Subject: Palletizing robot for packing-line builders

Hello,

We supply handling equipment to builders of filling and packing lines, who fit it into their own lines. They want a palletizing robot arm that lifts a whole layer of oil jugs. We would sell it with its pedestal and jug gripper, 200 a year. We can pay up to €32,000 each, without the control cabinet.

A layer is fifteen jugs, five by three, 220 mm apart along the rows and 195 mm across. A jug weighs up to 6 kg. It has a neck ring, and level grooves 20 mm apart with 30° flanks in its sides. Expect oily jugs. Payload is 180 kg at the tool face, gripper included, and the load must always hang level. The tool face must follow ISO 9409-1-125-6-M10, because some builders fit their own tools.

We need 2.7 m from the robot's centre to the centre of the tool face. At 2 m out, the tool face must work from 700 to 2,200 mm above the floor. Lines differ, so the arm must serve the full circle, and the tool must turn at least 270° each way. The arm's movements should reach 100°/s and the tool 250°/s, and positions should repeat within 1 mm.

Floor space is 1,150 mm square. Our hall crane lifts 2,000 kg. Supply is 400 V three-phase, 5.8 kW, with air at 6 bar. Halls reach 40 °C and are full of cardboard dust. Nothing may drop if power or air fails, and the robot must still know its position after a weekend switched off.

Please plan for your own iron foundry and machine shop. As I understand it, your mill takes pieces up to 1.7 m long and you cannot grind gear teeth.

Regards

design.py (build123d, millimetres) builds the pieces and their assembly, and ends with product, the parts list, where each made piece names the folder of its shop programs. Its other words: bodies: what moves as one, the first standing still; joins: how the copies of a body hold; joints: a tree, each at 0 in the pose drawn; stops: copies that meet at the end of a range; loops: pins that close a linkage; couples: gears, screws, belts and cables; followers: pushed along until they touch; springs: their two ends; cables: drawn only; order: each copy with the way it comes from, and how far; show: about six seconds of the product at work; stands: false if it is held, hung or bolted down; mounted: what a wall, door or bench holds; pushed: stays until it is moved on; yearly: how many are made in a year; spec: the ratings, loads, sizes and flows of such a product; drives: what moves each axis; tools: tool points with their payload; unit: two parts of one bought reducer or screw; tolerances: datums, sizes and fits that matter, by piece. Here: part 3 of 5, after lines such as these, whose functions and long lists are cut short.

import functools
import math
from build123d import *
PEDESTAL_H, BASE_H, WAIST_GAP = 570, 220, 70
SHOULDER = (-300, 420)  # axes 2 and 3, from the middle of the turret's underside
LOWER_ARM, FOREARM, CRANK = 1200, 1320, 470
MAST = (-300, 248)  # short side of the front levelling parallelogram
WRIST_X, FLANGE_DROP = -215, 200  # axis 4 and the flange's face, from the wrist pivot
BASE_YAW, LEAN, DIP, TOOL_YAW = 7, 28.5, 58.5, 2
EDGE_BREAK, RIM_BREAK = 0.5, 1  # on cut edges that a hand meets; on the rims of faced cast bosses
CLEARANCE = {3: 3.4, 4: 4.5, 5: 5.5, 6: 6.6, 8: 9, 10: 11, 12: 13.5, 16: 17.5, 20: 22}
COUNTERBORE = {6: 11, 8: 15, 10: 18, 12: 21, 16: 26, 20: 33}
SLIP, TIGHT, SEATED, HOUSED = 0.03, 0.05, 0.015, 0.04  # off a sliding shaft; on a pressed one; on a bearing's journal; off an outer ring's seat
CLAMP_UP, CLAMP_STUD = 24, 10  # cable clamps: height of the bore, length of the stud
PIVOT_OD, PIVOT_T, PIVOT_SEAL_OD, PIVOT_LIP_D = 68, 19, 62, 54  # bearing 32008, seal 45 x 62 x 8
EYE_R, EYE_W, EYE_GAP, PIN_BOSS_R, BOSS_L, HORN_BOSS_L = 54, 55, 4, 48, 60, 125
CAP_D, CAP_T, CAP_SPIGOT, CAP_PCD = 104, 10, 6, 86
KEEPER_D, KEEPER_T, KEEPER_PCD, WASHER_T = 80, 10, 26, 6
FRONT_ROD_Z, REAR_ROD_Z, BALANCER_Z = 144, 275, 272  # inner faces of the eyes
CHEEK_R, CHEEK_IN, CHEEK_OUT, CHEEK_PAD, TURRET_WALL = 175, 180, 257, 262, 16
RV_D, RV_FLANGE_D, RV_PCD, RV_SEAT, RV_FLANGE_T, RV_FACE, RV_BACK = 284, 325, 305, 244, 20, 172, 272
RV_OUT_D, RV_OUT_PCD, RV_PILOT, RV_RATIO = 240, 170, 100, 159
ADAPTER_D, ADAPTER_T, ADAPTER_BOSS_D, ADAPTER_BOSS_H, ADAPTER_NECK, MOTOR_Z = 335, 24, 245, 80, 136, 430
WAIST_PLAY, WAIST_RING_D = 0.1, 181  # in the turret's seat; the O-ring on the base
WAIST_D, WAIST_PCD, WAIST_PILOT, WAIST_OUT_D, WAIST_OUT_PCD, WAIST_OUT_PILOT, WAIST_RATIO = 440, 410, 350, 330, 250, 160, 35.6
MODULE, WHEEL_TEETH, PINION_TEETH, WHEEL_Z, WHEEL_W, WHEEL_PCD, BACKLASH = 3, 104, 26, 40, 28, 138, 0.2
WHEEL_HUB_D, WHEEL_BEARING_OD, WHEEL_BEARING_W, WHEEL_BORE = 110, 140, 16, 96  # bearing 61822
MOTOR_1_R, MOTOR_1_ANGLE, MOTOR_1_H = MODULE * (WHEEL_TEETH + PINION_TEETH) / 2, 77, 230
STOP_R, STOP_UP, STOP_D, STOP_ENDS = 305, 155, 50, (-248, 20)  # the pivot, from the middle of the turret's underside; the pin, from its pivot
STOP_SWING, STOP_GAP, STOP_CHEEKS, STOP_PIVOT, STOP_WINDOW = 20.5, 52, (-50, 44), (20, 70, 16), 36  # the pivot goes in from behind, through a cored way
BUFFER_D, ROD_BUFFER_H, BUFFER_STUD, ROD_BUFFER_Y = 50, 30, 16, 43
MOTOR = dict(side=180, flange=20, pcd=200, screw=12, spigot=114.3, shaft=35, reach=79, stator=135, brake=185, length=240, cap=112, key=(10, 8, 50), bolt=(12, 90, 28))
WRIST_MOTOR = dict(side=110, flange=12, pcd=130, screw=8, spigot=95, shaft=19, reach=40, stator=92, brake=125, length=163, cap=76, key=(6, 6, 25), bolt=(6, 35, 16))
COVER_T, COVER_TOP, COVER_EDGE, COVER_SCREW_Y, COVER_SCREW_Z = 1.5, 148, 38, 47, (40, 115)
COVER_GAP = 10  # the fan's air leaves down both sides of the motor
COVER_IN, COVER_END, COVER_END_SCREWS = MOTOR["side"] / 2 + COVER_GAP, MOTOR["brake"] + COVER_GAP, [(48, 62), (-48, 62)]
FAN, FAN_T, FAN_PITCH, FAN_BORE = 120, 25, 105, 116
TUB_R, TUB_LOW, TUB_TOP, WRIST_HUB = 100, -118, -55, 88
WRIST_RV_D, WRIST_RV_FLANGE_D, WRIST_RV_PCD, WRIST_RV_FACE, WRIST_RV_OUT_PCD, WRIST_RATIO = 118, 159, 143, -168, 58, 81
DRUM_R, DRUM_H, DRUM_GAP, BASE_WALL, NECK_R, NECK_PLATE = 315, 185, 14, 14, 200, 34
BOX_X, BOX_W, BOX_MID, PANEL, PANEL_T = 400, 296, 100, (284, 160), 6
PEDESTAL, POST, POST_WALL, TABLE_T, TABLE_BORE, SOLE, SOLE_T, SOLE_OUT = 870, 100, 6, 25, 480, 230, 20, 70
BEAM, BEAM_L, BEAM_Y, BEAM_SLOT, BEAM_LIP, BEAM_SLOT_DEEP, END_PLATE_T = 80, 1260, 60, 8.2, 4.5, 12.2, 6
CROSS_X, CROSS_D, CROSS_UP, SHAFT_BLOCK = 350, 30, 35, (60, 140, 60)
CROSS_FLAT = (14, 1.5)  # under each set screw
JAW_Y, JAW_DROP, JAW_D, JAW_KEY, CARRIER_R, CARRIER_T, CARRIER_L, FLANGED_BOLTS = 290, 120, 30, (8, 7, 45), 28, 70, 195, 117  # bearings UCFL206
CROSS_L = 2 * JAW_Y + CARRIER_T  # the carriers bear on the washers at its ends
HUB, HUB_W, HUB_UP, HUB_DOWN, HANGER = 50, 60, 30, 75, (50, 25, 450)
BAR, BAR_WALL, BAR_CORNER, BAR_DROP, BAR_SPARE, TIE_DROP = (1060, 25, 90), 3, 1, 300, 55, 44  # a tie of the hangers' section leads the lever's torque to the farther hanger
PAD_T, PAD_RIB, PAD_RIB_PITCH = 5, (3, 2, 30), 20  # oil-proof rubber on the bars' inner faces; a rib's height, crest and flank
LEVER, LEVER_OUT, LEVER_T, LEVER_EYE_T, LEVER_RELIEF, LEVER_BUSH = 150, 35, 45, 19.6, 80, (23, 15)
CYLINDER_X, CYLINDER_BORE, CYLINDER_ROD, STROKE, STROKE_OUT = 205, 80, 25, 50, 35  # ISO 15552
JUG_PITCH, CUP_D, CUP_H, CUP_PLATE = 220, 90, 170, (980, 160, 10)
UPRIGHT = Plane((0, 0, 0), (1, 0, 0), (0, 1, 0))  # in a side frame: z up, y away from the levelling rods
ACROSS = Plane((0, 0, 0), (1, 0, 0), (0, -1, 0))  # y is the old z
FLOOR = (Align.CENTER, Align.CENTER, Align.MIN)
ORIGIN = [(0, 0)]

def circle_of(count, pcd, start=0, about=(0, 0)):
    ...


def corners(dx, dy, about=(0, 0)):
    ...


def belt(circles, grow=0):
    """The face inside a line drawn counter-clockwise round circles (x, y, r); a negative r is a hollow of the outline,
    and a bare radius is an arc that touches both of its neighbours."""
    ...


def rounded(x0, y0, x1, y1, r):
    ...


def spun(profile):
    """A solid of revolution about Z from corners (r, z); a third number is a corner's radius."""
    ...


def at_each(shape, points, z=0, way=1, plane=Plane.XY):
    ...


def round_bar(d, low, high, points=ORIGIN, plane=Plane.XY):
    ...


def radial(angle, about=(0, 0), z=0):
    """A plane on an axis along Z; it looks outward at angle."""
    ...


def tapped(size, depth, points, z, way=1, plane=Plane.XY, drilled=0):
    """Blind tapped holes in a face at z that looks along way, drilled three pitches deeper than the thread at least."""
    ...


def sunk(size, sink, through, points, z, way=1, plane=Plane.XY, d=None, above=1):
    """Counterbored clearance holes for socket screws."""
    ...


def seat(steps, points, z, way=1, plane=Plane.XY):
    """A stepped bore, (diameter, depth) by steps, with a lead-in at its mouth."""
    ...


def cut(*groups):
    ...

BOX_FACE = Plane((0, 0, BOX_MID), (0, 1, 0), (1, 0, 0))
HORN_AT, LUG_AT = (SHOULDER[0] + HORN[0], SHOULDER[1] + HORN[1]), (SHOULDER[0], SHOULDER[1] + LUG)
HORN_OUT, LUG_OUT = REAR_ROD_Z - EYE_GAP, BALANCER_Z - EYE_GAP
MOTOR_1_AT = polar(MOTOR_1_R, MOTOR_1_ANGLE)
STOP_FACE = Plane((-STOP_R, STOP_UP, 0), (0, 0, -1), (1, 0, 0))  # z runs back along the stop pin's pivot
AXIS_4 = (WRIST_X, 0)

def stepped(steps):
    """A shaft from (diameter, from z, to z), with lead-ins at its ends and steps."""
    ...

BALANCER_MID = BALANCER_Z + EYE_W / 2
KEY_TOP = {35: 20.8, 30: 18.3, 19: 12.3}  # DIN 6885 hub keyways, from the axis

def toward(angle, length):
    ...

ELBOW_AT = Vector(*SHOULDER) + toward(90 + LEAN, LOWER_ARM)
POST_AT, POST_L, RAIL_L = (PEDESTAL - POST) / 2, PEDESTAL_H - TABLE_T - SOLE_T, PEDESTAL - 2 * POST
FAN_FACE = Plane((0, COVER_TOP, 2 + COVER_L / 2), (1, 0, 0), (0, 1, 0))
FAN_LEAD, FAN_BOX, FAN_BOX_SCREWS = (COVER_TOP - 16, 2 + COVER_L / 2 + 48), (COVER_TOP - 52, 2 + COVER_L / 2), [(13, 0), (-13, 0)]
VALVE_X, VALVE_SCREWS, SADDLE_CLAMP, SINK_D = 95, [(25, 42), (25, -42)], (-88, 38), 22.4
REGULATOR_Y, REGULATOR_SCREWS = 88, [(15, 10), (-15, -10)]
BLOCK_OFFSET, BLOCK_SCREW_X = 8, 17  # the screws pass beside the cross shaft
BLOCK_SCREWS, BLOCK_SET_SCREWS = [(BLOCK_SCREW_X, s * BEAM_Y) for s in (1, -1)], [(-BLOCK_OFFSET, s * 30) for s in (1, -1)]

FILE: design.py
def make_shaft_block():
    """Stands across both beams at z = 0 and holds a cross shaft."""
    with BuildPart() as block:
        Box(*SHAFT_BLOCK, align=FLOOR)
        cut(round_bar(CROSS_D, -SHAFT_BLOCK[1], SHAFT_BLOCK[1], [(-BLOCK_OFFSET, CROSS_UP)], ACROSS), sunk(8, 35, SHAFT_BLOCK[2] + 1, BLOCK_SCREWS, SHAFT_BLOCK[2]),
            round_bar(8, CROSS_UP, SHAFT_BLOCK[2] + 1, BLOCK_SET_SCREWS))
    return block.part


CARRIER_OUTLINE = [(0, 0, CARRIER_R), (5 - CARRIER_R, 5 - CARRIER_L, 5), (-5, 5 - CARRIER_L, 5), (30, -62, -30)]
CARRIER_FACE, CARRIER_SET_SCREWS = Plane((-CARRIER_R, -JAW_DROP, 0), (0, 1, 0), (-1, 0, 0)), [(0, 18), (0, -18)]
FLANGED_SCREWS = [(s * FLANGED_BOLTS / 2, 0) for s in (1, -1)]


def make_jaw_carrier():
    """Is set on a cross shaft, which lies along z; its flat side takes a flanged bearing."""
    with BuildPart() as carrier:
        extrude(belt(CARRIER_OUTLINE), CARRIER_T / 2, both=True)
        cut(seat([(CROSS_D, CARRIER_T + 1)], ORIGIN, CARRIER_T / 2), round_bar(8, 0, CARRIER_R + 1, CARRIER_SET_SCREWS, UPRIGHT),
            round_bar(JAW_D + 10, -2 * CARRIER_R, 1, plane=CARRIER_FACE), round_bar(14, -2 * CARRIER_R, 1, FLANGED_SCREWS, CARRIER_FACE))
    return carrier.part


CROSS_FLATS, FLAT_FLOOR = [y for x, y in BLOCK_SET_SCREWS] + [s * JAW_Y + z for s in (1, -1) for x, z in CARRIER_SET_SCREWS], CROSS_D / 2 - CROSS_FLAT[1]


def make_cross_shaft():
    with BuildPart() as shaft:
        Cylinder(CROSS_D / 2, CROSS_L)
        cut(tapped(12, 26, ORIGIN, CROSS_L / 2), tapped(12, 26, ORIGIN, -CROSS_L / 2, -1))
        with Locations(*[(0, FLAT_FLOOR + CROSS_D / 2, z) for z in CROSS_FLATS]):
            Box(CROSS_D, CROSS_D, CROSS_FLAT[0], mode=Mode.SUBTRACT)
    return shaft.part


# A jaw's shaft, hubs and lever: z along the shaft, x up, y away from the jugs.
HANGER_X = CROSS_X + 2 + HUB / 2
JAW_L, KEY_FLOOR, KEYS = 2 * HANGER_X + HUB + 4, JAW_D / 2 - 4, (-HANGER_X, -CYLINDER_X, HANGER_X)
KEY_SEAT = Plane((KEY_FLOOR, 0, 0), (0, 0, 1), (1, 0, 0))
HUB_FACE = Plane((0, HUB_W / 2, 0), (0, 0, -1), (0, 1, 0))  # the outer face; y runs down the hanger
TIE_FACE, TIE_SPAN = HUB_FACE.offset(HANGER[1]), HANGER_X + CYLINDER_X
TIE_SCREWS, BAR_SCREWS = corners(TIE_SPAN / 2, 15), corners(HANGER_X, PAD_RIB_PITCH)
HANGER_SCREWS, HANGER_THREADS = ([(0, drop + y) for x, y in points if x > 0] for drop, points in ((TIE_DROP, TIE_SCREWS), (BAR_DROP, BAR_SCREWS)))
BAR_SINK_D = CLEARANCE[8] + 2 * EDGE_BREAK
BAR_HOLES = [(x + k * BAR_SPARE, y) for x, y in BAR_SCREWS for k in (-1, 0, 1)]  # the bar can be moved along for other jugs


def make_jaw_key():
    width, high, long = JAW_KEY
    with BuildPart() as key:
        with BuildSketch():
            SlotOverall(long, width)
        extrude(amount=high)
    return key.part


def make_jaw_shaft():
    with BuildPart() as shaft:
        Cylinder(JAW_D / 2, JAW_L)
        cut(at_each(make_jaw_key().solid(), [(z, 0) for z in KEYS], plane=KEY_SEAT))
    return shaft.part


def keyed_bore(length):
    """Bore, keyway and set screw of a piece on a jaw's shaft."""
    keyway = Solid.make_box(KEY_TOP[JAW_D], JAW_KEY[0], length, Plane((0, -JAW_KEY[0] / 2, -length / 2)))
    return [*round_bar(JAW_D, -length, length), keyway, *round_bar(8, 0, length, plane=ACROSS)]


def make_jaw_hub():
    with BuildPart() as hub:
        with Locations(((HUB_UP - HUB_DOWN) / 2, 0)):
            Box(HUB_UP + HUB_DOWN, HUB_W, HUB)
        cut(keyed_bore(HUB), tapped(8, 18, HANGER_SCREWS, 0, 1, HUB_FACE))
    return hub.part


LEVER_EYE, LEVER_SOLE, LEVER_TOE, LEVER_HEEL = (LEVER, LEVER_OUT), HUB_W / 2 + HANGER[1], HANGER[0] / 2 - TIE_DROP, -HANGER[0] / 2 - TIE_DROP  # its foot takes the tie
LEVER_OUTLINE = [(0, 0, HUB_W / 2), (*LEVER_EYE, 19), (LEVER_TOE + 20, LEVER_SOLE - 5, -12), (LEVER_TOE, LEVER_SOLE - 3, 3), (LEVER_HEEL, LEVER_SOLE - 3, 3), (LEVER_HEEL, LEVER_SOLE - 28, 3)]


def make_jaw_lever():
    with BuildPart() as lever:
        extrude(belt(LEVER_OUTLINE), LEVER_T / 2, both=True)
        cut(keyed_bore(LEVER_T), round_bar(LEVER_BUSH[0], -LEVER_T, LEVER_T, [LEVER_EYE]), tapped(8, 18, HANGER_SCREWS, 0, 1, TIE_FACE))
        for way in (1, -1):
            cut(at_each(Solid.make_cylinder(LEVER_RELIEF / 2, LEVER_T), [LEVER_EYE], way * LEVER_EYE_T / 2, way))
    return lever.part


def make_jaw_hanger():
    """y runs down from the jaw's shaft."""
    with BuildPart() as hanger:
        with Locations((0, HANGER[2] / 2 - HUB_UP)):
            Box(HANGER[0], HANGER[2], HANGER[1], align=FLOOR)
        chamfer(hanger.faces().filter_by(Axis.Y).edges(), EDGE_BREAK)
        cut(round_bar(CLEARANCE[8], -1, HANGER[1] + 1, HANGER_SCREWS), round_bar(8, -1, HANGER[1] + 1, HANGER_THREADS))
    return hanger.part


def make_jaw_tie():
    with BuildPart() as tie:
        Box(TIE_SPAN + HUB, *HANGER[:2], align=FLOOR)
        chamfer(tie.faces().filter_by(Axis.X).edges(), EDGE_BREAK)
        cut(round_bar(CLEARANCE[8], -1, HANGER[1] + 1, TIE_SCREWS))
    return tie.part


def make_jaw_bar():
    """A box tube; its screws go in through holes that the pad covers."""
    length, thick, high = BAR
    with BuildPart() as bar:
        with BuildSketch(Plane.YZ):
            with Locations((0, thick / 2)):
                RectangleRounded(high, thick, BAR_CORNER)
                Rectangle(high - 2 * BAR_WALL, thick - 2 * BAR_WALL, mode=Mode.SUBTRACT)
        extrude(amount=length / 2, both=True)
        chamfer([edge for end in bar.faces().filter_by(Axis.X) for edge in end.outer_wire().edges()], EDGE_BREAK)
        cut(round_bar(CLEARANCE[8], -1, BAR_WALL + 1, BAR_HOLES), round_bar(COUNTERBORE[8], thick - BAR_WALL - 1, thick + 1, BAR_SCREWS))
        cut(at_each(Solid.make_cone(BAR_SINK_D / 2, 0, BAR_SINK_D / 2), BAR_HOLES))
    return bar.part


def pad_section():
    (high, crest, angle), half = PAD_RIB, BAR[2] / 2 - 2
    foot = crest / 2 + high / math.tan(math.radians(angle))
    rib = [(foot, 0), (crest / 2, high), (-crest / 2, high), (-foot, 0)]
    return [(-half, 0), (half, 0), (half, PAD_T), *[((1.5 - k) * PAD_RIB_PITCH + x, PAD_T + y) for k in range(4) for x, y in rib], (-half, PAD_T)]


def make_jaw_pad():
    """A ribbed strip, cut to length; it lies along z."""
    with BuildPart() as pad:
        with BuildSketch():
            Polygon(*pad_section(), align=None)
        extrude(amount=BAR[0] / 2, both=True)
    return pad.part


CYLINDER_UP = CROSS_UP - JAW_DROP + LEVER
MOUNT_FOOT, MOUNT_TONGUE, MOUNT_BACK, MOUNT_NOSE, MOUNT_SCREW_X = (55, 15), 24.8, 38, 16, 45  # the first two are half widths
MOUNT_HALF = [(MOUNT_FOOT[0] - 2, 2, 2), (MOUNT_FOOT[0] - 2, MOUNT_FOOT[1] - 2, 2), (MOUNT_TONGUE + 12, MOUNT_FOOT[1] + 12, -12), (MOUNT_TONGUE - 2, CYLINDER_UP + MOUNT_NOSE - 2, 2)]
MOUNT_OUTLINE = MOUNT_HALF + [(-x, y, r) for x, y, r in MOUNT_HALF[::-1]]
CYLINDER_BACK, CYLINDER_CAP, CYLINDER_SIDE, CLEVIS_L, CLEVIS_NUT, CLEVIS_PIN = 36, 38, 93, 80, 10, 20
CYLINDER_FRONT, CYLINDER_FORK, MOUNT_BUSH = CYLINDER_BACK + 128 + STROKE, (50, 90), (18, 25)
ROD_SHOULDER = CYLINDER_FRONT + 46 + STROKE_OUT
CYLINDER_L = ROD_SHOULDER + CLEVIS_NUT + CLEVIS_L  # from pin to pin, with the jaw on the jugs

MOUNT_SCREWS = [(s * MOUNT_SCREW_X, JAW_Y + LEVER_OUT + BEAM_Y - CYLINDER_L) for s in (1, -1)]


def make_cylinder_mount():
    """Stands on a beam at y = 0; its tongue takes the cylinder's rear fork, and the rod points along z."""
    with BuildPart() as mount:
        extrude(Pos(0, 0, -MOUNT_BACK) * belt(MOUNT_OUTLINE), MOUNT_BACK + MOUNT_NOSE)
        cut(round_bar(MOUNT_BUSH[0], -MOUNT_FOOT[0], MOUNT_FOOT[0], [(CYLINDER_UP, 0)], Plane.YZ), round_bar(CLEARANCE[8], -1, MOUNT_FOOT[1] + 1, MOUNT_SCREWS, UPRIGHT))
    return mount.part


# ================================================================ bought parts
HEADS = {3: (5.5, 2.5), 4: (7, 3), 5: (8.5, 4), 6: (10, 5), 8: (13, 6), 10: (16, 8), 12: (18, 10), 14: (21, 12), 16: (24, 14), 20: (30, 17)}  # ISO 4762 head and key
NUTS = {3: (5.5, 2.4, 4), 10: (16, 8.4, 11.4), 12: (18, 10.8, 14.4), 16: (24, 14.8, 19.6)}  # across flats, height, height with a nylon insert


def hexagon(across, low, high):
    return Solid.extrude(Face(Wire.make_polygon([(*p, low) for p in circle_of(6, across / math.cos(math.pi / 6))])), (0, 0, high - low))


def fastener(standard, size, length=0):
    r, (head, key) = size / 2, HEADS[size]
    shank = [(0, -length), (r - 0.6, -length), (r, 0.6 - length)]
    with BuildPart() as part:
        if standard == "ISO4762":
            add(spun([*shank, (r, 0), (head / 2, 0), (head / 2, 0.9 * size), (head / 2 - 0.1 * size, size), (0, size)]))
            cut(hexagon(key, 0.45 * size, size))
        elif standard == "ISO7380":
            add(spun([*shank, (r, 0), (0.95 * size, 0), (0.95 * size, 0.08 * size), (0.75 * size, 0.35 * size), (0.4 * size, 0.55 * size), (0, 0.55 * size)]))
            cut(hexagon(0.6 * size, 0.2 * size, size))
        elif standard == "ISO10642":
            add(spun([*shank, (r, -0.62 * size), (1.1 * size, -0.02 * size), (1.1 * size, 0), (0, 0)]))
            cut(hexagon(0.6 * size, -0.4 * size, 0))
        elif standard == "ISO4017":
            add([spun([*shank, (r, 0), (0, 0)]), hexagon(head, 0, 0.625 * size)])
        elif standard == "ISO4026":
            add(spun([*shank, (r, 0), (0, 0)]))
            cut(hexagon(r, -r, 0))
        elif standard == "ROD":
            add(spun([*shank, (r, -0.6), (r - 0.6, 0), (0, 0)]))
        elif standard == "ISO10511":
            add([hexagon(NUTS[size][0], 0, NUTS[size][1]), *round_bar(0.9 * NUTS[size][0], 0, NUTS[size][2])])
            Hole(r)
    return part.part


def dowel(d, length):
    with BuildPart() as pin:
        Cylinder(d / 2, length, align=FLOOR)
        chamfer(pin.edges().filter_by(GeomType.CIRCLE), d / 10)
    return pin.part


def buffer(d, height, nose, radius):
    """Polyurethane on a steel plate, with a stud M10."""
    r = d / 2
    with BuildPart() as block:
        add(spun([(0, -BUFFER_STUD), (4.4, -BUFFER_STUD), (5, 0.6 - BUFFER_STUD), (5, 0), (r, 0), (r, 3), (r - 0.5, 3), (nose, height, radius), (0, height)]))
    return block.part


def washer(bore, outside, thick):
    with BuildPart() as ring:
        Cylinder(outside / 2, thick, align=FLOOR)
        Hole(bore / 2)
    return ring.part


TAPER_BEARINGS = {"32008": dict(bore=40, od=68, t=19, b=19, cup=14.5, roller=6.6, n=22, angle=13.856, lean=12.358, apex=-114.304, s=126.157, grams=(89, 181)),
                  "30210": dict(bore=50, od=90, t=21.75, b=20, cup=17, roller=9.4, n=20, angle=15.996, lean=14.12, apex=-127.99, s=143.474, grams=(178, 362)),
                  "30212": dict(bore=60, od=110, t=23.75, b=22, cup=19, roller=11.8, n=19, angle=14.931, lean=13.126, apex=-170.172, s=187.151, grams=(290, 590))}


def taper_cup(od, cup, angle, apex, **_):
    """The outer ring; its back lies on z = 0."""
    slope = math.tan(math.radians(angle))
    with BuildPart() as ring:
        add(spun([(0.04 - apex * slope, 0), (od / 2, 0, 1), (od / 2, cup), (0.04 + (cup - apex) * slope, cup)]))
    return ring.part


def taper_cone(bore, t, b, roller, n, angle, lean, apex, s, **_):
    """The inner ring with its rollers; its back lies at z = t."""
    half = math.radians(angle - lean)
    slope, long, low, high = math.tan(math.radians(lean) - half), 0.68 * b, t - 0.87 * b, t - 0.19 * b
    r_low, r_high = (low - apex) * slope + 0.15, (high - apex) * slope + 0.15
    with BuildPart() as ring:
        add(spun([(bore / 2, t - b), (r_low + 0.12 * roller, t - b), (r_low + 0.12 * roller, low), (r_low, low), (r_high, high), (r_high + 0.35 * roller, high), (r_high + 0.35 * roller, t), (bore / 2, t, 1)]))
        with Locations(*[Rot(0, 0, 360 * k / n) * Pos(0, 0, apex) * Rot(0, lean, 0) * Pos(0, 0, s) for k in range(n)]):
            Cone((s - long / 2) * math.tan(half), (s + long / 2) * math.tan(half), long)
    return ring.part


def ball_ring(bore, od, width, outer):
    """One ring of a sealed ball bearing; the inner one carries the seals and the balls, which run in the outer one's groove."""
    split_r = bore / 2 + 0.34 * (od - bore)
    with BuildPart() as ring:
        add(spun([(split_r + 0.05, 0), (od / 2 - 1, 0), (od / 2, 1), (od / 2, width - 1), (od / 2 - 1, width), (split_r + 0.05, width)] if outer else
                 [(bore / 2, 0, 1), ((bore + split_r * 2) / 4, 0), ((bore + split_r * 2) / 4, 1), (split_r, 1), (split_r, width - 1), ((bore + split_r * 2) / 4, width - 1),
                  ((bore + split_r * 2) / 4, width), (bore / 2, width, 1)]))
        with Locations((0, 0, width / 2)):
            Torus((bore + od) / 4, 0.14 * (od - bore) + 0.05 * outer, mode=Mode.SUBTRACT if outer else Mode.ADD)
    return ring.part


def shaft_seal(d, od, w):
    """The air side lies on z = 0."""
    r, h = d / 2, (od - d) / 2
    ring = [(0.93, 0), (1, 0.1), (1, 0.9), (0.93, 1), (0.76, 1), (0.72, 0.95), (0.72, 0.28)]
    lip = [(0.3, 0.28), (0.25, 0.42), (0.3, 0.56), (0.3, 0.76), (0.36, 0.8), (0.36, 0.88), (0.3, 0.95), (0.23, 0.95), (0, 0.72), (0.205, 0.28), (0.22, 0)]
    with BuildPart() as seal:
        add(spun([*[(r + a * h, b * w) for a, b in ring], *[(r + a * w, b * w) for a, b in lip]]))
    return seal.part


# Servo motors: z = 0 on the flange, the shaft toward -z, the sockets toward -y. Inside
def motor_section(side, pcd, screw):
    """Square, with its corners cut back for the screws' heads and two cooling grooves in each face."""
    notch = pcd / 2 * math.sqrt(0.5) - screw - 1
    with BuildSketch() as section:
        Rectangle(side, side)
        with Locations(*corners(notch + side / 4, notch + side / 4)):
            RectangleRounded(side / 2, side / 2, screw, mode=Mode.SUBTRACT)
        with PolarLocations(side / 2, 4):
            with Locations((0, side / 6), (0, -side / 6)):
                Rectangle(5, 4, mode=Mode.SUBTRACT)
    return section.face()


SOCKET_H, STRAIGHT_PLUG_L = 14, 46


def motor_sockets(m):
    """Diameter, height over the axis and place along it: power with brake, and encoder."""
    return {"power": (m["side"] / 5.5, m["side"] / 2, m["stator"] - m["side"] / 8), "encoder": (18, m["cap"] / 2, m["length"] - 20)}


def motor_socket(m, name):
    d, y, z = motor_sockets(m)[name]
    return round_bar(d, y - 8, y + SOCKET_H, [(0, z)], ACROSS)


def motor_stator(m):
    side = m["side"]
    with BuildPart() as motor:
        extrude(belt(rounded(-side / 2, -side / 2, side / 2, side / 2, side / 16)), m["flange"])
        extrude(Pos(0, 0, m["flange"]) * motor_section(side, m["pcd"], m["screw"]), m["stator"] - m["flange"], (0, 0, 1))
        add(round_bar(m["spigot"] - SLIP, -3.2, 0) + motor_socket(m, "power"))
        cut(round_bar(m["shaft"] + 0.1, -4, m["stator"] + 1), round_bar(CLEARANCE[m["screw"]], -1, m["flange"] + 1, circle_of(4, m["pcd"], 45)))
        cut(round_bar(side / 2 + 1, m["flange"] + 4, m["stator"] + 1))
        if m is MOTOR:
            for way in (1, -1):
                cut(tapped(5, 10, [(COVER_SCREW_Y, z) for z in COVER_SCREW_Z], way * side / 2, way, Plane.YZ))
    return motor.part


def motor_brake(m):
    with BuildPart() as brake:
        extrude(Pos(0, 0, m["stator"]) * motor_section(m["side"], m["pcd"], m["screw"]), m["brake"] - m["stator"], (0, 0, 1))
        chamfer(brake.edges().group_by(Axis.Z)[0], 1)
        cut(round_bar(m["shaft"] + 0.1, m["stator"] - 1, m["brake"] + 1))
        if m is MOTOR:
            cut(tapped(5, 10, COVER_END_SCREWS, m["brake"]))
    return brake.part


def motor_encoder(m):
    r = m["cap"] / 2
    with BuildPart() as encoder:
        add(spun([(6.1, m["brake"]), (r + 3, m["brake"]), (r + 3, m["brake"] + 8), (r, m["brake"] + 8), (r - 3, m["length"], 8), (0, m["length"]), (0, m["brake"] + 22), (6.1, m["brake"] + 22)]))
        add(motor_socket(m, "encoder"))
    return encoder.part


def motor_rotor(m):
    r, drum, (width, high, long) = m["shaft"] / 2 - 0.005, m["side"] / 4, m["key"]
    with BuildPart() as rotor:
        add(spun([(0, -m["reach"]), (r - 1, -m["reach"]), (r, 1 - m["reach"]), (r, m["flange"] + 4.1), (drum, m["flange"] + 4.1), (drum, m["stator"] - 0.1), (r, m["stator"] - 0.1),
                  (r, m["brake"] - 1), (6, m["brake"] - 1), (6, m["brake"] + 20), (0, m["brake"] + 20)]))
        with Locations((KEY_TOP[m["shaft"]] - 0.3 - high / 2, 0, -11 - long / 2)):
            Box(high, width - 0.02, long)
        cut(tapped(m["bolt"][0], m["bolt"][2], ORIGIN, -m["reach"], -1))
    return rotor.part


def elbow_plug(d):
    """A keyed right-angle plug on a socket of diameter d, whose mouth is at z = 0; the cable leaves toward -y."""
    with BuildPart() as plug:
        add(spun([(d / 2, -10), (d / 2 + 4, -10), (d / 2 + 4, 4), (d / 2 + 1, 5), (d / 2 + 1, d + 6, 5), (0, d + 6), (0, 0), (d / 2, 0)]))
        add(round_bar(0.8 * d, 0, d + 8, [(0, d / 2 + 6)], ACROSS))
    return plug.part


def straight_plug(d):
    with BuildPart() as plug:
        add(spun([(d / 2, -10), (d / 2 + 4, -10), (d / 2 + 4, 6), (d / 2 + 1, 7), (d / 2 + 1, 26), (15, 30), (15, STRAIGHT_PLUG_L), (0, STRAIGHT_PLUG_L), (0, 0), (d / 2, 0)]))
    return plug.part


# Cycloidal reducers: case, output carrier with its main bearings, and input gear. Inside
CORD, GLAND, MOTOR_RING = 3, 2.5, (107, 3.5)


def bolt_seat(m):
    size, length, deep = m["bolt"]
    return deep - size / 2 - length - m["reach"]


def keyed_socket(m, flange_z):
    """In an input gear: the socket, whose floor bears on the shaft's end, the keyway and the way of the draw bolt."""
    (width, _, long), size, floor = m["key"], m["bolt"][0], bolt_seat(m)
    keyway = Solid.make_box(KEY_TOP[m["shaft"]], width, long + 13, Plane((0, -width / 2, -long - 13)))
    bores = round_bar(m["shaft"], -m["reach"], 0) + round_bar(CLEARANCE[size], floor, 0) + round_bar(COUNTERBORE[size], 2 * floor, floor)
    return [Pos(0, 0, flange_z) * tool for tool in (*bores, keyway)]


def gland(r, z):
    """The groove of an O-ring in a spigot."""
    return [(r, z - 2), (r - GLAND + 0.02, z - 2), (r - GLAND + 0.02, z + 2), (r, z + 2)]


def o_ring(bore, cord):
    with BuildPart() as ring:
        Torus((bore + cord) / 2, cord / 2)
    return ring.part


def make_shoulder_reducer_case():
    r, bore, top = RV_D / 2 - 0.02, RV_OUT_D / 2 + 0.05, RV_SEAT + RV_FLANGE_T
    with BuildPart() as case:
        add(spun([(bore, CHEEK_IN + 2), (r - 1, CHEEK_IN + 2), (r, CHEEK_IN + 3), (r, RV_SEAT), (RV_FLANGE_D / 2, RV_SEAT), (RV_FLANGE_D / 2, top), (r, top), *gland(r, top + 3.5), (r, RV_BACK - 1), (r - 1, RV_BACK),
                  (bore, RV_BACK), (bore, 250), (bore + 10, 250), (bore + 10, 200), (bore, 200)]))
        cut(round_bar(CLEARANCE[12], RV_SEAT - 1, top + 1, circle_of(16, RV_PCD)))
    return case.part


def make_shoulder_reducer_output():
    r, pilot = RV_OUT_D / 2, RV_PILOT / 2 - 0.02
    with BuildPart() as output:
        add(spun([(0, RV_FACE - 6), (pilot - 0.5, RV_FACE - 6), (pilot, RV_FACE - 5.5), (pilot, RV_FACE), (r, RV_FACE), (r, 200.05), (r + 10, 200.05), (r + 10, 249.95), (r, 249.95), (r, RV_BACK),
                  (25.05, RV_BACK), (25.05, 198), (0, 198)]))
        cut(sunk(16, 17, RV_BACK - RV_FACE + 1, circle_of(12, RV_OUT_PCD, 15), RV_BACK))
    return output.part


def make_shoulder_reducer_input():
    with BuildPart() as gear:
        add(spun([(0, 200), (24, 200), (25, 201), (25, 320), (30, 330), (30, MOTOR_Z - 7), (29, MOTOR_Z - 6), (0, MOTOR_Z - 6)]))
        cut(keyed_socket(MOTOR, MOTOR_Z))
    return gear.part


def make_waist_reducer_case():
    """z = 0 bears on the turret."""
    r, bore, pilot = WAIST_D / 2, WAIST_OUT_D / 2 + 0.05, WAIST_PILOT / 2 - 0.02
    with BuildPart() as case:
        add(spun([(bore, 3 - WAIST_GAP), (NECK_R - 4, 3 - WAIST_GAP), (NECK_R - 4, -48), (r - 6, -48), (r, -42), (r, 0), (pilot, 0), *gland(pilot, 7), (pilot, 13), (pilot - 1, 14), (bore, 14),
                  (bore, -10), (bore + 12, -10), (bore + 12, -50), (bore, -50)]))
        cut(sunk(12, WAIST_GAP - 20, WAIST_GAP + 1, circle_of(16, WAIST_PCD, MOTOR_1_ANGLE + 11.25), -WAIST_GAP, -1, d=34))
    return case.part


def make_waist_reducer_output():
    r, pilot = WAIST_OUT_D / 2, WAIST_OUT_PILOT / 2 - 0.02
    with BuildPart() as output:
        add(spun([(48, -WAIST_GAP - 5), (pilot - 0.5, -WAIST_GAP - 5), (pilot, -WAIST_GAP - 4.5), (pilot, -WAIST_GAP), (r, -WAIST_GAP), (r, -49.95), (r + 12, -49.95), (r + 12, -10.05), (r, -10.05),
                  (r, 14), (62.05, 14), (62.05, -10), (70.05, -10), (70.05, -35), (48, -35)]))
        cut(tapped(16, 32, circle_of(12, WAIST_OUT_PCD, 15), -WAIST_GAP, -1), spun(corners(2.1, GLAND, ((WAIST_RING_D + CORD) / 2, -WAIST_GAP))))
    return output.part


def make_waist_reducer_input():
    bore, pilot = WHEEL_BORE / 2, WHEEL_HUB_D / 2 - 0.02
    with BuildPart() as gear:
        add(spun([(bore, -34.95), (70, -34.95), (70, -10.05), (62, -10.05), (62, 18), (80, 18), (80, WHEEL_Z), (pilot, WHEEL_Z), (pilot, WHEEL_Z + 4.5), (pilot - 0.5, WHEEL_Z + 5), (bore, WHEEL_Z + 5)]))
        cut(round_bar(8, 17, WHEEL_Z + 1, circle_of(8, WHEEL_PCD)))
    return gear.part


WRIST_DRAIN = radial(15, z=TUB_LOW - 24).offset(WRIST_RV_FLANGE_D / 2)  # at the foot of its grease room


def make_wrist_reducer_case():
    """Heights are from the wrist pivot."""
    r, low = WRIST_RV_D / 2 - 0.02, WRIST_RV_FACE + 6
    with BuildPart() as case:
        add(spun([(46.05, low), (r, low), (r, TUB_LOW - 32), (WRIST_RV_FLANGE_D / 2, TUB_LOW - 32), (WRIST_RV_FLANGE_D / 2, TUB_LOW), (r, TUB_LOW), *gland(r, TUB_LOW + 7), (r, TUB_LOW + 13), (r - 1, TUB_LOW + 14),
                  (46.05, TUB_LOW + 14), (46.05, TUB_LOW - 5), (52.05, TUB_LOW - 5), (52.05, TUB_LOW - 30), (46.05, TUB_LOW - 30)]))
        cut(sunk(6, 12, 33, circle_of(12, WRIST_RV_PCD), TUB_LOW - 32, -1), round_bar(6, -28, 1, plane=WRIST_DRAIN))
    return case.part


def make_wrist_reducer_output():
    face = WRIST_RV_FACE
    with BuildPart() as output:
        add(spun([(0, face - 4), (15.5, face - 4), (15.98, face - 3.5), (15.98, face), (46, face), (46, TUB_LOW - 29.95), (52, TUB_LOW - 29.95), (52, TUB_LOW - 5.05), (46, TUB_LOW - 5.05),
                  (46, TUB_LOW + 14), (10.05, TUB_LOW + 14), (10.05, TUB_LOW - 20), (0, TUB_LOW - 20)]))
        cut(tapped(10, 20, circle_of(6, WRIST_RV_OUT_PCD), face, -1))
    return output.part


def make_wrist_reducer_input():
    with BuildPart() as gear:
        add(spun([(0, TUB_LOW - 18), (9, TUB_LOW - 18), (10, TUB_LOW - 17), (10, TUB_LOW + 16), (17.5, TUB_LOW + 18), (17.5, TUB_TOP - 5), (16.5, TUB_TOP - 4), (0, TUB_TOP - 4)]))
        cut(keyed_socket(WRIST_MOTOR, TUB_TOP))
    return gear.part


def make_fan():
    """z = 0 is the intake face."""
    with BuildPart() as fan:
        extrude(belt(rounded(-FAN / 2, -FAN / 2, FAN / 2, FAN / 2, 6)), -FAN_T)
        cut(round_bar(FAN_BORE - 1, -FAN_T - 1, 1), round_bar(4, -FAN_T - 1, 1, corners(FAN_PITCH / 2, FAN_PITCH / 2)))
        add(round_bar(42, -FAN_T, -2))
        with PolarLocations(39, 4, 45):
            with Locations((0, 0, 1.7 - FAN_T)):
                Box(42, 5, 3.4)
        with Locations(*[Rot(0, 0, 360 * k / 7) * Pos(36, 0, -11) * Rot(30, 0, 0) for k in range(7)]):
            Box(36, 27, 1.4)
    return fan.part


def make_finger_guard():
    with BuildPart() as guard:
        add([spun([(r - 0.9, 1), (r + 0.9, 1), (r + 0.9, 3.4), (r - 0.9, 3.4)]) for r in range(10, 59, 8)])
        with PolarLocations(0, 2, 45, 180):
            Box(FAN_PITCH * math.sqrt(2), 3, 1.6, align=FLOOR)
        add(round_bar(10, 0, 1.6, corners(FAN_PITCH / 2, FAN_PITCH / 2)))
        cut(round_bar(CLEARANCE[4], -1, 2, corners(FAN_PITCH / 2, FAN_PITCH / 2)))
    return guard.part


def make_fan_terminal_box():
    with BuildPart() as box:
        extrude(belt(rounded(-20, -36, 20, 36, 4)), 18)
        fillet(box.edges().group_by(Axis.Z)[-1], 2)
        cut(sunk(3, 4.5, 19, FAN_BOX_SCREWS, 18, d=6.5))
    return box.part


def make_eye_bolt():
    with BuildPart() as bolt:
        add(spun([(0, -30), (8.5, -30), (10, -28.5), (10, 0), (20, 0), (20, 6), (5, 14), (0, 14)]))
        with Locations(Location((0, 0, 35.5), (90, 0, 0))):
            Torus(28, 8)
    return bolt.part


GREASE_NIPPLE_D = 6  # thread, major diameter
GREASE_NIPPLE_DEEP = 5.5  # length of the thread
GREASE_NIPPLE_AF = 7  # hexagon, across flats
GREASE_NIPPLE_BODY = 3  # height of the hexagon
GREASE_NIPPLE_ANGLE = 0  # the head's lean from the thread's axis
GREASE_NIPPLE_Z = 3  # height at which the head's axis leaves the thread's
GREASE_NIPPLE_OUT = 0  # along the head's axis to its foot
GREASE_NIPPLE_HEAD = 6.5  # diameter of the head's bead, which the coupler grips


def make_grease_nipple_nipple():
    lean = math.radians(GREASE_NIPPLE_ANGLE)
    along = (math.sin(lean), 0, math.cos(lean))
    with BuildPart() as nipple:
        Cylinder(GREASE_NIPPLE_D / 2, GREASE_NIPPLE_DEEP, align=(Align.CENTER, Align.CENTER, Align.MAX))
        chamfer(nipple.edges().group_by(Axis.Z)[0], 0.6)
        with BuildSketch():
            RegularPolygon(GREASE_NIPPLE_AF / 2, 6, major_radius=False, rotation=30)  # a flat faces +x
        extrude(amount=GREASE_NIPPLE_BODY)
        with BuildSketch(Plane(origin=(0, 0, GREASE_NIPPLE_Z), x_dir=(along[2], 0, -along[0]), z_dir=(0, -1, 0))):  # half the head
            f = GREASE_NIPPLE_OUT
            Polygon((0, 0), (3, 0), (3, f), (2.45, f + 1.4), (2.45, f + 2.8), (GREASE_NIPPLE_HEAD / 2, f + 3.8), (GREASE_NIPPLE_HEAD / 2, f + 4.9), (1.6, f + 7.5), (0, f + 7.5), align=None)
        revolve(axis=Axis((0, 0, GREASE_NIPPLE_Z), along))
        with Locations(Plane(origin=(0, 0, GREASE_NIPPLE_Z), x_dir=(along[2], 0, -along[0]), z_dir=along).offset(GREASE_NIPPLE_OUT + 7.5)):
            Cylinder(1, 1, mode=Mode.SUBTRACT)
            with Locations((0, 0, -0.9)):
                Sphere(0.9)  # the ball that closes it
        with Locations((0, 0, -GREASE_NIPPLE_DEEP)):
            Cylinder(1.25, GREASE_NIPPLE_DEEP + GREASE_NIPPLE_Z, align=(Align.CENTER, Align.CENTER, Align.MIN), mode=Mode.SUBTRACT)
    return nipple.part


def make_drain_plug():
    """Comes out while grease is pumped in."""
    with BuildPart() as plug:
        add(spun([(0, -6), (2.4, -6), (3, -5.4), (3, 0), (5, 0), (5, 3.5), (4.5, 4), (0, 4)]))
        cut(hexagon(3, 1, 4))
    return plug.part


HEXAGON_STANDOFF_MALE_M = 5  # both threads, major diameter
HEXAGON_STANDOFF_MALE_PITCH = 0.8  # thread pitch
HEXAGON_STANDOFF_MALE_L = 10  # length of the hexagon, the height that it gives
HEXAGON_STANDOFF_MALE_STUD = 8  # stud length
HEXAGON_STANDOFF_MALE_AF = 8  # width across flats
HEXAGON_STANDOFF_MALE_DEPTH = 8.5  # female thread depth


def make_hexagon_standoff_male_standoff():
    up, down = (Align.CENTER, Align.CENTER, Align.MIN), (Align.CENTER, Align.CENTER, Align.MAX)
    with BuildPart() as standoff:
        Cylinder(0.59 * HEXAGON_STANDOFF_MALE_AF, HEXAGON_STANDOFF_MALE_L, align=up)
        chamfer(standoff.edges().filter_by(GeomType.CIRCLE), 0.08 * HEXAGON_STANDOFF_MALE_AF)  # turned ends, which cut the hexagon's corners
        with BuildSketch():
            RegularPolygon(HEXAGON_STANDOFF_MALE_AF / 2, 6, major_radius=False, rotation=30)
        extrude(amount=HEXAGON_STANDOFF_MALE_L, mode=Mode.INTERSECT)
        with Locations((0, 0, HEXAGON_STANDOFF_MALE_L)):
            Cylinder(HEXAGON_STANDOFF_MALE_M / 2, HEXAGON_STANDOFF_MALE_DEPTH, align=down, mode=Mode.SUBTRACT)  # female thread, at its major diameter
        Cylinder(HEXAGON_STANDOFF_MALE_M / 2 - 0.65 * HEXAGON_STANDOFF_MALE_PITCH, 1.5 * HEXAGON_STANDOFF_MALE_PITCH, align=down)  # undercut
        with Locations((0, 0, -1.5 * HEXAGON_STANDOFF_MALE_PITCH)):
            Cylinder(HEXAGON_STANDOFF_MALE_M / 2, HEXAGON_STANDOFF_MALE_STUD - 1.5 * HEXAGON_STANDOFF_MALE_PITCH, align=down)  # stud
        chamfer(standoff.edges().group_by(Axis.Z)[0], 0.6 * HEXAGON_STANDOFF_MALE_PITCH)
    return standoff.part


def cable_clamp(bore):
    """A lined clamp round a bundle that runs along x, on a stud M8."""
    with BuildPart() as clamp:
        add([*round_bar(8, -CLAMP_STUD, CLAMP_UP), hexagon(13, 0, 6), *round_bar(bore + 8, -8, 8, [(0, CLAMP_UP)], Plane.YZ)])
        cut(round_bar(bore, -9, 9, [(0, CLAMP_UP)], Plane.YZ))
    return clamp.part


def make_slot_nut():
    """Its shoulders bear on the slot's lips at z = 0."""
    with BuildPart() as nut:
        with BuildSketch(Plane.YZ):
            Polygon((-6.75, 0), (-6.75, -4), (-4.35, -6.4), (4.35, -6.4), (6.75, -4), (6.75, 0), (3.9, 0), (3.9, 1.2), (-3.9, 1.2), (-3.9, 0), align=None)
        extrude(amount=11, both=True)
        cut(round_bar(8, -7, 2))
    return nut.part


def heavy_socket(width, height):
    """A bulkhead housing with its insert; z = 0 on the panel."""
    with BuildPart() as socket:
        extrude(belt(rounded(-width / 2 - 16, -height / 2 - 4, width / 2 + 16, height / 2 + 4, 4)), 4)
        extrude(Pos(0, 0, -16) * belt(rounded(1 - width / 2, 1 - height / 2, width / 2 - 1, height / 2 - 1, 3)), 44)
        cut(round_bar(CLEARANCE[4], -1, 5, corners(width / 2 + 11, 16)))
    return socket.part


def heavy_hood(width, height):
    with BuildPart() as hood:
        extrude(Pos(0, 0, 12) * belt(rounded(-width / 2 - 3, -height / 2 - 3, width / 2 + 3, height / 2 + 3, 5)), 66)
        chamfer(hood.edges().group_by(Axis.Z)[-1], 4)
        extrude(belt(rounded(1 + TIGHT - width / 2, 1 - height / 2, width / 2 - 1 - TIGHT, height / 2 - 1, 3)), 28, mode=Mode.SUBTRACT)
        add([hexagon(28, 78, 86), *round_bar(26, 86, 100)])
    return hood.part


def make_air_inlet():
    with BuildPart() as union:
        add([*round_bar(16, -22, 20), hexagon(22, 0, 6)])
        cut(round_bar(6, -23, 21))
    return union.part


def make_earth_lug():
    """The barrel points along -y."""
    with BuildPart() as lug:
        extrude(belt([(0, 0, 6), (0, -12, 2.5)]), 1)
        add(round_bar(6, 10, 20, [(0, 3)], Plane.XZ))
        cut(round_bar(6.4, -1, 2))
    return lug.part


def make_grommet():
    with BuildPart() as grommet:
        add(spun([(2, -4), (3.8, -4), (4.1, -3), (4.1, 0), (6, 0), (6, 2, 1), (2, 2)]))
    return grommet.part


def make_hose_clip():
    """A conduit holder on a stud M8."""
    with BuildPart() as clip:
        with BuildSketch(Plane.XZ):
            with Locations((0, 32)):
                Circle(21)
                Circle(15, mode=Mode.SUBTRACT)
            with Locations((0, 7)):
                Rectangle(22, 14)
            with Locations((0, 54)):
                Rectangle(22, 30, mode=Mode.SUBTRACT)
        extrude(amount=10, both=True)
        add(round_bar(8, -12, 0))
    return clip.part


PORT_D, PORT_PITCH, CYLINDER_PORTS = 16.66, 1.337, (CYLINDER_BACK + 18, CYLINDER_FRONT - 18)  # G3/8


def make_air_cylinder_body():
    """z = 0 is the pin of the rear fork, ISO 15552 MP2; the ports face +x, out of the hose loop's way."""
    half, low, high = CYLINDER_SIDE / 2, CYLINDER_BACK + CYLINDER_CAP, CYLINDER_FRONT - CYLINDER_CAP
    with BuildPart() as body:
        for z0, z1 in ((CYLINDER_BACK - 14, low), (high, CYLINDER_FRONT)):
            extrude(Pos(0, 0, z0) * belt(rounded(-half, -half, half, half, 8)), z1 - z0)
        add(round_bar(CYLINDER_BORE + 6, low, high) + round_bar(10, low, high, corners(36, 36)) + round_bar(45, high, CYLINDER_FRONT + 33))
        for x in (-CYLINDER_FORK[1] / 2, CYLINDER_FORK[0] / 2):
            extrude(Plane.YZ.offset(x) * belt([(0, 0, 16), (0, 24, 17)]), (CYLINDER_FORK[1] - CYLINDER_FORK[0]) / 2)
        cut(round_bar(CYLINDER_BORE, low, high), round_bar(CYLINDER_ROD + 0.1, high, CYLINDER_FRONT + 34), round_bar(16, -half, half, plane=Plane.YZ),
            round_bar(PORT_D, half - 13, half, [(0, z) for z in CYLINDER_PORTS], Plane.YZ))
    return body.part


def make_air_cylinder_rod():
    r, low, high = CYLINDER_BORE / 2 - 0.05, CYLINDER_BACK + CYLINDER_CAP + STROKE_OUT, CYLINDER_FRONT - CYLINDER_CAP - STROKE + STROKE_OUT
    shank, stud, tip = CYLINDER_ROD / 2, CLEVIS_PIN / 2, ROD_SHOULDER + CLEVIS_L / 2
    with BuildPart() as rod:
        add(spun([(0, low), (r, low), (r, high), (shank, high), (shank, ROD_SHOULDER), (stud, ROD_SHOULDER), (stud, tip - 1), (stud - 1, tip), (0, tip)]))
    return rod.part


def make_rod_clevis():
    """ISO 8140: thread, pin and gap have one size."""
    d = CLEVIS_PIN
    with BuildPart() as clevis:
        add(round_bar(34, 0, 30))
        extrude(Plane.YZ * belt([(3 - d, 33, 3), (d - 3, 33, 3), (0, CLEVIS_L + 5, d)]), d, both=True)
        with Locations((0, 0, CLEVIS_L)):
            Box(d, 3 * d, CLEVIS_L, mode=Mode.SUBTRACT)
        cut(round_bar(d, -1, CLEVIS_L / 2), round_bar(d, -d - 1, d + 1, [(0, CLEVIS_L)], Plane.YZ))
    return clevis.part


def thin_nut(bore, across, high):
    with BuildPart() as nut:
        add(hexagon(across, 0, high))
        Hole(bore / 2)
    return nut.part


def shoulder_screw(d, length, size, long, head):
    """The shoulder ends on z = 0."""
    with BuildPart() as screw:
        add(stepped([(size, -long, 0), (d - SLIP, 0, length), (1.5 * d, length, length + head)]))
        cut(hexagon(d / 2, length + 0.4 * head, length + head))
    return screw.part


def make_jaw_bearing_housing():
    """With its outer ring; z = 0 is the flange's back, and the bolts lie on x."""
    with BuildPart() as housing:
        extrude(belt([(FLANGED_BOLTS / 2, 0, 15.5), (0, 0, 40), (-FLANGED_BOLTS / 2, 0, 15.5), (0, 0, 40)]), 14)
        add(spun([(0, 14), (39, 14), (37.5, 31, 3), (0, 31)]))
        cut(round_bar(16, -1, 15, FLANGED_SCREWS), round_bar(55, -1, 8.5), round_bar(55, 27.5, 32), round_bar(INSERT_D + 0.1, 8, 28), round_bar(50.1, 13.45, 22.55))
    return housing.part


INSERT_D, GRUBS = 40.3, [Rot(0, 0, a) * Pos(0, 0, 35.2) * Rot(0, 90, 0) for a in (30, 150)]


def make_jaw_bearing_ring():
    r, land = JAW_D / 2, INSERT_D / 2
    with BuildPart() as ring:
        add(spun([(r, 2.1), (land, 2.1), (land, 13.5), (25, 13.5), (25, 22.5), (land, 22.5), (land, 40.2), (r, 40.2)]))
        cut([at * Solid.make_cylinder(3, land + 1) for at in GRUBS])
    return ring.part


VALVES, VALVE_PORTS, VALVE_BASE, VALVE_TOP = {"near": -18, "cups": 0, "far": 18}, (-9, 13), (70, 100, 28), 66
VALVE_INLET, VALVE_SOCKET, PUSH_IN = (0, 60, 14), (0, 38), (8, 16)
CUP_OUTLET, SPARE_OUTLET = ((x, VALVES["cups"], VALVE_TOP) for x in VALVE_PORTS)  # the second is plugged, so that the cups' valve works as a 3/2
TUBE_REDUCER_H, REGULATOR, REGULATOR_PORT = 20, (40, 30, VALVE_BASE[2]), 30


def make_valve_terminal():
    """Lies on z = 0: three valves with their outlets on top, the inlet toward +y and the silencer toward -y. Inside."""
    length, width, high = VALVE_BASE
    with BuildPart() as terminal:
        Box(*VALVE_BASE, align=FLOOR)
        with Locations(*[(0, y, high) for y in VALVES.values()]):
            Box(length, 16, VALVE_TOP - 8 - high, align=FLOOR)
        add(round_bar(14, high, VALVE_TOP, [(x, y) for x in VALVE_PORTS for y in VALVES.values()]) + round_bar(12, high, high + SOCKET_H, [VALVE_SOCKET])
            + round_bar(14, -width / 2 - 22, VALVE_INLET[1], [(0, -VALVE_INLET[2])], UPRIGHT))
        cut(round_bar(CLEARANCE[4], -1, high + 1, VALVE_SCREWS), round_bar(PUSH_IN[0], VALVE_TOP - PUSH_IN[1], VALVE_TOP + 1, [CUP_OUTLET[:2], SPARE_OUTLET[:2]]))
    return terminal.part


def make_blanking_plug():
    with BuildPart() as plug:
        add(stepped([(PUSH_IN[0], -PUSH_IN[1], 3), (12, 3, 15)]))
    return plug.part


def make_tube_reducer():
    """Its stem goes into an 8 mm push-in port at z = 0, and its collet takes the cups' 6 mm tube."""
    with BuildPart() as reducer:
        add(stepped([(PUSH_IN[0], -PUSH_IN[1], 2), (12, 2, TUBE_REDUCER_H)]))
        Hole(2)
    return reducer.part


def make_pressure_regulator():
    """Lies on z = 0, with its ports along x and its locking knob on top"""
    high = REGULATOR[2]
    with BuildPart() as regulator:
        Box(*REGULATOR, align=FLOOR)
        add([spun([(0, high), (12, high), (12, high + 30, 3), (0, high + 30)]), *round_bar(14, -REGULATOR_PORT, REGULATOR_PORT, [(0, high / 2)], Plane.YZ)])
        cut(round_bar(CLEARANCE[4], -1, high + 1, REGULATOR_SCREWS), round_bar(6, -REGULATOR_PORT, REGULATOR_PORT, [(0, high / 2)], Plane.YZ))
    return regulator.part


FITTING_UP, FITTING_OUT, CUP_STUD = 16, 22, 26


def push_in(stud, tube, mouths):
    """A swivelling fitting on a port at z = 0; its mouths look along x."""
    body, back = max(stud, tube) + 4, -FITTING_OUT * (mouths - 1)
    with BuildPart() as fitting:
        add([*round_bar(stud, -0.7 * stud, 0), hexagon(body, 0, 6), *round_bar(body - 1, 6, FITTING_UP + tube / 2 + 5), *round_bar(tube + 6, back, FITTING_OUT, [(0, FITTING_UP)], Plane.YZ)])
        cut(round_bar(stud / 2, -stud, FITTING_UP), round_bar(tube - 2, back, FITTING_OUT, [(0, FITTING_UP)], Plane.YZ))
    return fitting.part


def make_neck_cup():
    """A gripping cup whose sleeve swells under a jug's neck ring."""
    r = CUP_D / 2
    with BuildPart() as cup:
        add(spun([(0, CUP_STUD - 6), (2.5, CUP_STUD - 6), (2.5, CUP_STUD), (6, CUP_STUD), (6, 0), (22, 0), (22, -25), (r - 4, -30), (r, -34), (r, -CUP_H), (r - 8, -CUP_H), (28, 20 - CUP_H), (28, -60), (0, -60)]))
    return cup.part


# ================================================================ where each copy sits, on which body, and in what order it goes in
# Each pivot has a nipple, and its seal's lip points outward, so that old grease is driven out past it
# Cap screws are class 12.9, zinc-flake coated; all screws go in with thread locker, which also seals those that pass through a grease room
PLACES, BODIES, JOINS, ORDER, OUTLETS, CLAMPS = {}, {"ground": []}, [], [], {}, {}
BENCH = [ORDER]
FLIP, ABOUT_FACE = Rot(180, 0, 0), Rot(0, 180, 0)
UP, DOWN, NEAR, FAR = (0, 0, 1), (0, 0, -1), (0, -1, 0), (0, 1, 0)


def up(z):
    return Pos(0, 0, z)


def spot(frame, *local):
    return [round(v, 3) for v in (frame * Pos(*local)).position]


def aim(frame, *local):
    return [round(v, 6) for v in ((frame * Pos(*local)).position - frame.position).normalized()]


def place(name, at, body):
    PLACES.setdefault(name, []).append(at)
    BODIES.setdefault(body, []).append(copy := f"{name}-{len(PLACES[name])}")
    return copy


def step(copies, way, travel):
    BENCH[-1].append({"put": copies, "from": list(way), "travel": travel} if BENCH[-1] else {"put": copies})
    return copies


def fit(name, at, body, travel=100, way=None, joined=None, how="press"):
    """Puts one copy in from way, or else along its own z."""
    copy, = step([place(name, at, body)], way or aim(at, 0, 0, 1), travel)
    JOINS.extend([copy, other, how] for other in ([joined] if isinstance(joined, str) else joined or []))
    return copy


def screws(name, frame, points, body, extra=30, sideways=None):
    """Puts copies in along z; under an overhang they first come in from sideways."""
    length, way = int(name.rpartition("x")[2]) if "x" in name.rpartition(" ")[2] else 30, aim(frame, 0, 0, 1)
    step([place(name, frame * Pos(x, y), body) for x, y in points], way, length + extra)
    if sideways:
        BENCH[-1][-1] = {"put": BENCH[-1][-1]["put"], "path": [[(length + extra) * v for v in way], [600 * v for v in sideways]]}


def clamp(key, at, body, name="Cable clamp", path=None):
    """path: the way out of a hollow link, in the clamp's frame."""
    copy = fit(name, at, body, 30)
    CLAMPS[key] = body, at * up(CLAMP_UP)
    if path:
        BENCH[-1][-1] = {"put": [copy], "path": [[math.hypot(*move) * v for v in aim(at, *move)] for move in path]}


def grease_ports(frame, ports, body):
    for name, at in zip(("Grease nipple", "Drain plug"), ports):
        fit(name, frame * Pos(*at), body, 30)


def aside():
    BENCH.append([])


def bring(group, way, travel):
    steps = BENCH.pop()
    ORDER.append({"group": group, "steps": steps}) if len(BENCH) == 1 else BENCH[-1].append({"group": group, "steps": steps})
    BENCH[-1].append({"put": ["@" + group], "from": list(way), "travel": travel})


def bearing(kind, at, housing, shaft, way, travel=120):
    """housing and shaft: (copy, body); a housing without a copy lets the outer ring slide."""
    outer, inner = step([place(f"Bearing {kind} outer ring", at, housing[1]), place(f"Bearing {kind} inner ring", at, shaft[1])], way, travel)
    JOINS.extend([ring, seat, "press"] for ring, seat in ((outer, housing[0]), (inner, shaft[0])) if seat)
    return inner

def close_pivot(face, eye, shaft, through):
    """Seal, bearings and cap of an eye (through = EYE_W) or of a fork's cheek; face: the cap's seat, z outward."""
    out = aim(face, 0, 0, 1)
    fit("Seal 45", face * up(10 - through) * FLIP, eye[1], 70, out, eye[0])
    if through == EYE_W:
        bearing("32008", face * up(11 - through), eye, shaft, out, 70)
    bearing("32008", face * up(-CAP_SPIGOT) * FLIP, eye, shaft, out, 50)
    if through == EYE_W:
        fit("Pivot washer", face * up(-CAP_SPIGOT), shaft[1], 20)
        screws("Countersunk screw M10x25", face, ORIGIN, shaft[1])  # 12 N m: the washer bears on the inner ring
    fit(f"Shim {PIVOT_OD}", face * up(-CAP_SPIGOT), eye[1], 20)
    fit("Pivot cap", face, eye[1], 20)
    screws("Screw M6x16", face * up(CAP_T - 6), circle_of(6, CAP_PCD, 30), eye[1])
    fit("Grease nipple", face * up(CAP_T), eye[1], 15)


def set_pin(face, body, name="Pivot pin", length=BOSS_L):
    """An overhung pin in a boss, drawn home from behind."""
    pin = fit(name, face, body, length + 10)
    fit("Pin keeper", back := face * up(-length) * FLIP, body, 15)
    screws("Screw M6x16", back * up(KEEPER_T - 6), circle_of(4, KEEPER_PCD), body, 10)
    return pin, body


def servo(size, at, turn, body, rotor, power_plug, plug_turn=0):
    """A motor with its two plugs, built up on the bench; gives its stator and rotor."""
    m = MOTOR if size == "Main" else WRIST_MOTOR
    parts = step([place(f"{size} motor stator", at, body), place(f"{size} motor rotor", at * Rot(0, 0, turn), rotor), place(f"{size} motor brake", at, body),
                  place(f"{size} motor encoder", at, body)], UP, 0)
    for (kind, (d, y, z)), host in zip(motor_sockets(m).items(), (parts[0], parts[3])):
        plug = at * Pos(0, -y - SOCKET_H, z) * ACROSS.location * Rot(0, 0, -90 if kind == "encoder" else plug_turn)
        fit(name := "Encoder plug" if kind == "encoder" else power_plug, plug, body, 30, None, host)
        OUTLETS[rotor, kind] = plug * (up(STRAIGHT_PLUG_L) if name == "Shoulder power plug" else Pos(0, -d - 8, d / 2 + 6) * ACROSS.location)
    return parts[:2]


def draw_bolt(m, at, rotor):
    screws("Screw M{}x{}".format(*m["bolt"]), at * up(bolt_seat(m)) * FLIP, ORIGIN, rotor, 100)


TERMINAL_BOX = Pos(-COVER_IN - COVER_T, *FAN_BOX) * Rot(0, -90, 0)


def hood(at, number):
    sides = [(at * Rot(0, way * 90, 0) * up(COVER_IN), [(-way * z, COVER_SCREW_Y) for z in COVER_SCREW_Z]) for way in (1, -1)] + [(at * up(COVER_END), COVER_END_SCREWS)]
    for side, points in sides:
        screws("Cover standoff", side * up(-COVER_GAP), points, "turret", 0)
    aside()
    cover, box, face = fit("Fan cover", at, "turret"), at * TERMINAL_BOX, at * FAN_FACE.location
    fit("Fan terminal box", box, "turret", 20)
    screws("Screw M3x20", box * up(13.5), FAN_BOX_SCREWS, "turret")
    screws("Lock nut M3", box * up(-COVER_T) * FLIP, FAN_BOX_SCREWS, "turret", 0)
    fit("Fan", face * up(-COVER_T), "turret", 140, aim(face, 0, 0, -1))
    fit("Finger guard", face, "turret", 20)
    screws("Button screw M4x12", face * up(1.6), corners(FAN_PITCH / 2, FAN_PITCH / 2), "turret")
    fit("Grommet", at * Pos(-COVER_IN - COVER_T, *FAN_LEAD) * Rot(0, -90, 0), "turret", 20, None, cover)
    bring(f"fan cover {number}", aim(at, 0, 1, 0), 150)
    for side, points in sides:
        screws("Button screw M5x8", side * up(COVER_T), points, "turret", 5)


def earth(at, screw):
    fit("Earth lock washer", at, "ground", 20)
    fit("Earth lug", at * up(0.7), "ground", 20)
    screws(screw, at * up(1.7), ORIGIN, "ground")


GROUND = Rot(0, 0, BASE_YAW)
BASE = GROUND * up(PEDESTAL_H)
DECK = up(PEDESTAL_H + BASE_H + WAIST_GAP)
TURRET = DECK * Rot(90, 0, 0)
link = lambda at, angle=0: TURRET * Pos(*at) * Rot(0, 0, angle)
WRIST_AT, CRANK_PIN_AT = ELBOW_AT - toward(DIP, FOREARM), Vector(*SHOULDER) + toward(DIP, CRANK)
ARM, CRANK_ON, FORE, PLATE, WRIST = link(SHOULDER, 90 + LEAN), link(SHOULDER, DIP), link(ELBOW_AT, DIP), link(ELBOW_AT), link(WRIST_AT)
DRIVE_ROD, REAR_ROD, FRONT_ROD = link(CRANK_PIN_AT, 90 + LEAN), link(HORN_AT, 90 + LEAN) * up(REAR_ROD_Z), link(WRIST_AT + Vector(*MAST), DIP) * up(FRONT_ROD_Z)
ELBOW = ARM * Pos(LOWER_ARM, 0)
HAND = WRIST * UPRIGHT.location * Pos(*AXIS_4)
TOOL = HAND * Rot(0, 0, TOOL_YAW) * up(-FLANGE_DROP)
BALANCER_ANGLE = math.degrees(math.atan2(ELBOW_AT.Y - LUG_AT[1], ELBOW_AT.X - LUG_AT[0]))
CAN = link(ELBOW_AT, BALANCER_ANGLE) * up(-BALANCER_MID) * Plane((0, 0, 0), (0, 0, 1), (1, 0, 0)).location
PANEL_ON = BASE * BOX_FACE.offset(BOX_X).location
MOTOR_1 = DECK * Pos(*MOTOR_1_AT, MOTOR_1_H) * Rot(0, 0, -90)
MOTOR_2, MOTOR_3 = link(SHOULDER) * up(MOTOR_Z), link(SHOULDER) * ABOUT_FACE * up(MOTOR_Z)
MOTOR_4 = HAND * up(TUB_TOP) * Rot(0, 0, 180)

# ---- pedestal, welded upside down on its table top
table = fit("Pedestal top", GROUND * up(PEDESTAL_H - TABLE_T), "ground")
sides = [GROUND * Rot(0, 0, a) for a in (0, 90, 180, 270)]
posts = [fit("Pedestal post", side * Pos(POST_AT, POST_AT, SOLE_T), "ground", 50, DOWN, table, "weld") for side in sides]
for height in (PEDESTAL_H - TABLE_T - POST / 2, SOLE_T + POST / 2 + 8):
    for k, side in enumerate(sides):
        fit("Pedestal rail", side * Pos(RAIL_L / 2, POST_AT, height) * Rot(0, -90, 0), "ground", 130, aim(side, 0, 1, 0), [posts[k], posts[(k + 1) % 4], *[table] * (height > POST_L / 2)], "weld")
soles = [fit("Pedestal sole", side * Pos(*[PEDESTAL / 2 + SOLE_OUT - SOLE / 2] * 2), "ground", 30, DOWN, post, "weld") for side, post in zip(sides, posts)]

# ---- waist: turret, reducer and base are joined upside down, then set on the pedestal
aside()
turret = fit("Turret", TURRET, "turret")
horn_pin = set_pin(link(HORN_AT) * up(HORN_OUT), "turret", "Horn pin", HORN_BOSS_L)
lug_pin = set_pin(link(LUG_AT) * up(-LUG_OUT) * FLIP, "turret")
STOP = TURRET * STOP_FACE.location
stop_pin = fit("Stop pin", DECK * Pos(-STOP_R, 0, STOP_UP), "stop pin", 180, DOWN)
fit("Stop pivot", STOP * up(-STOP_GAP / 2), "turret", 240)
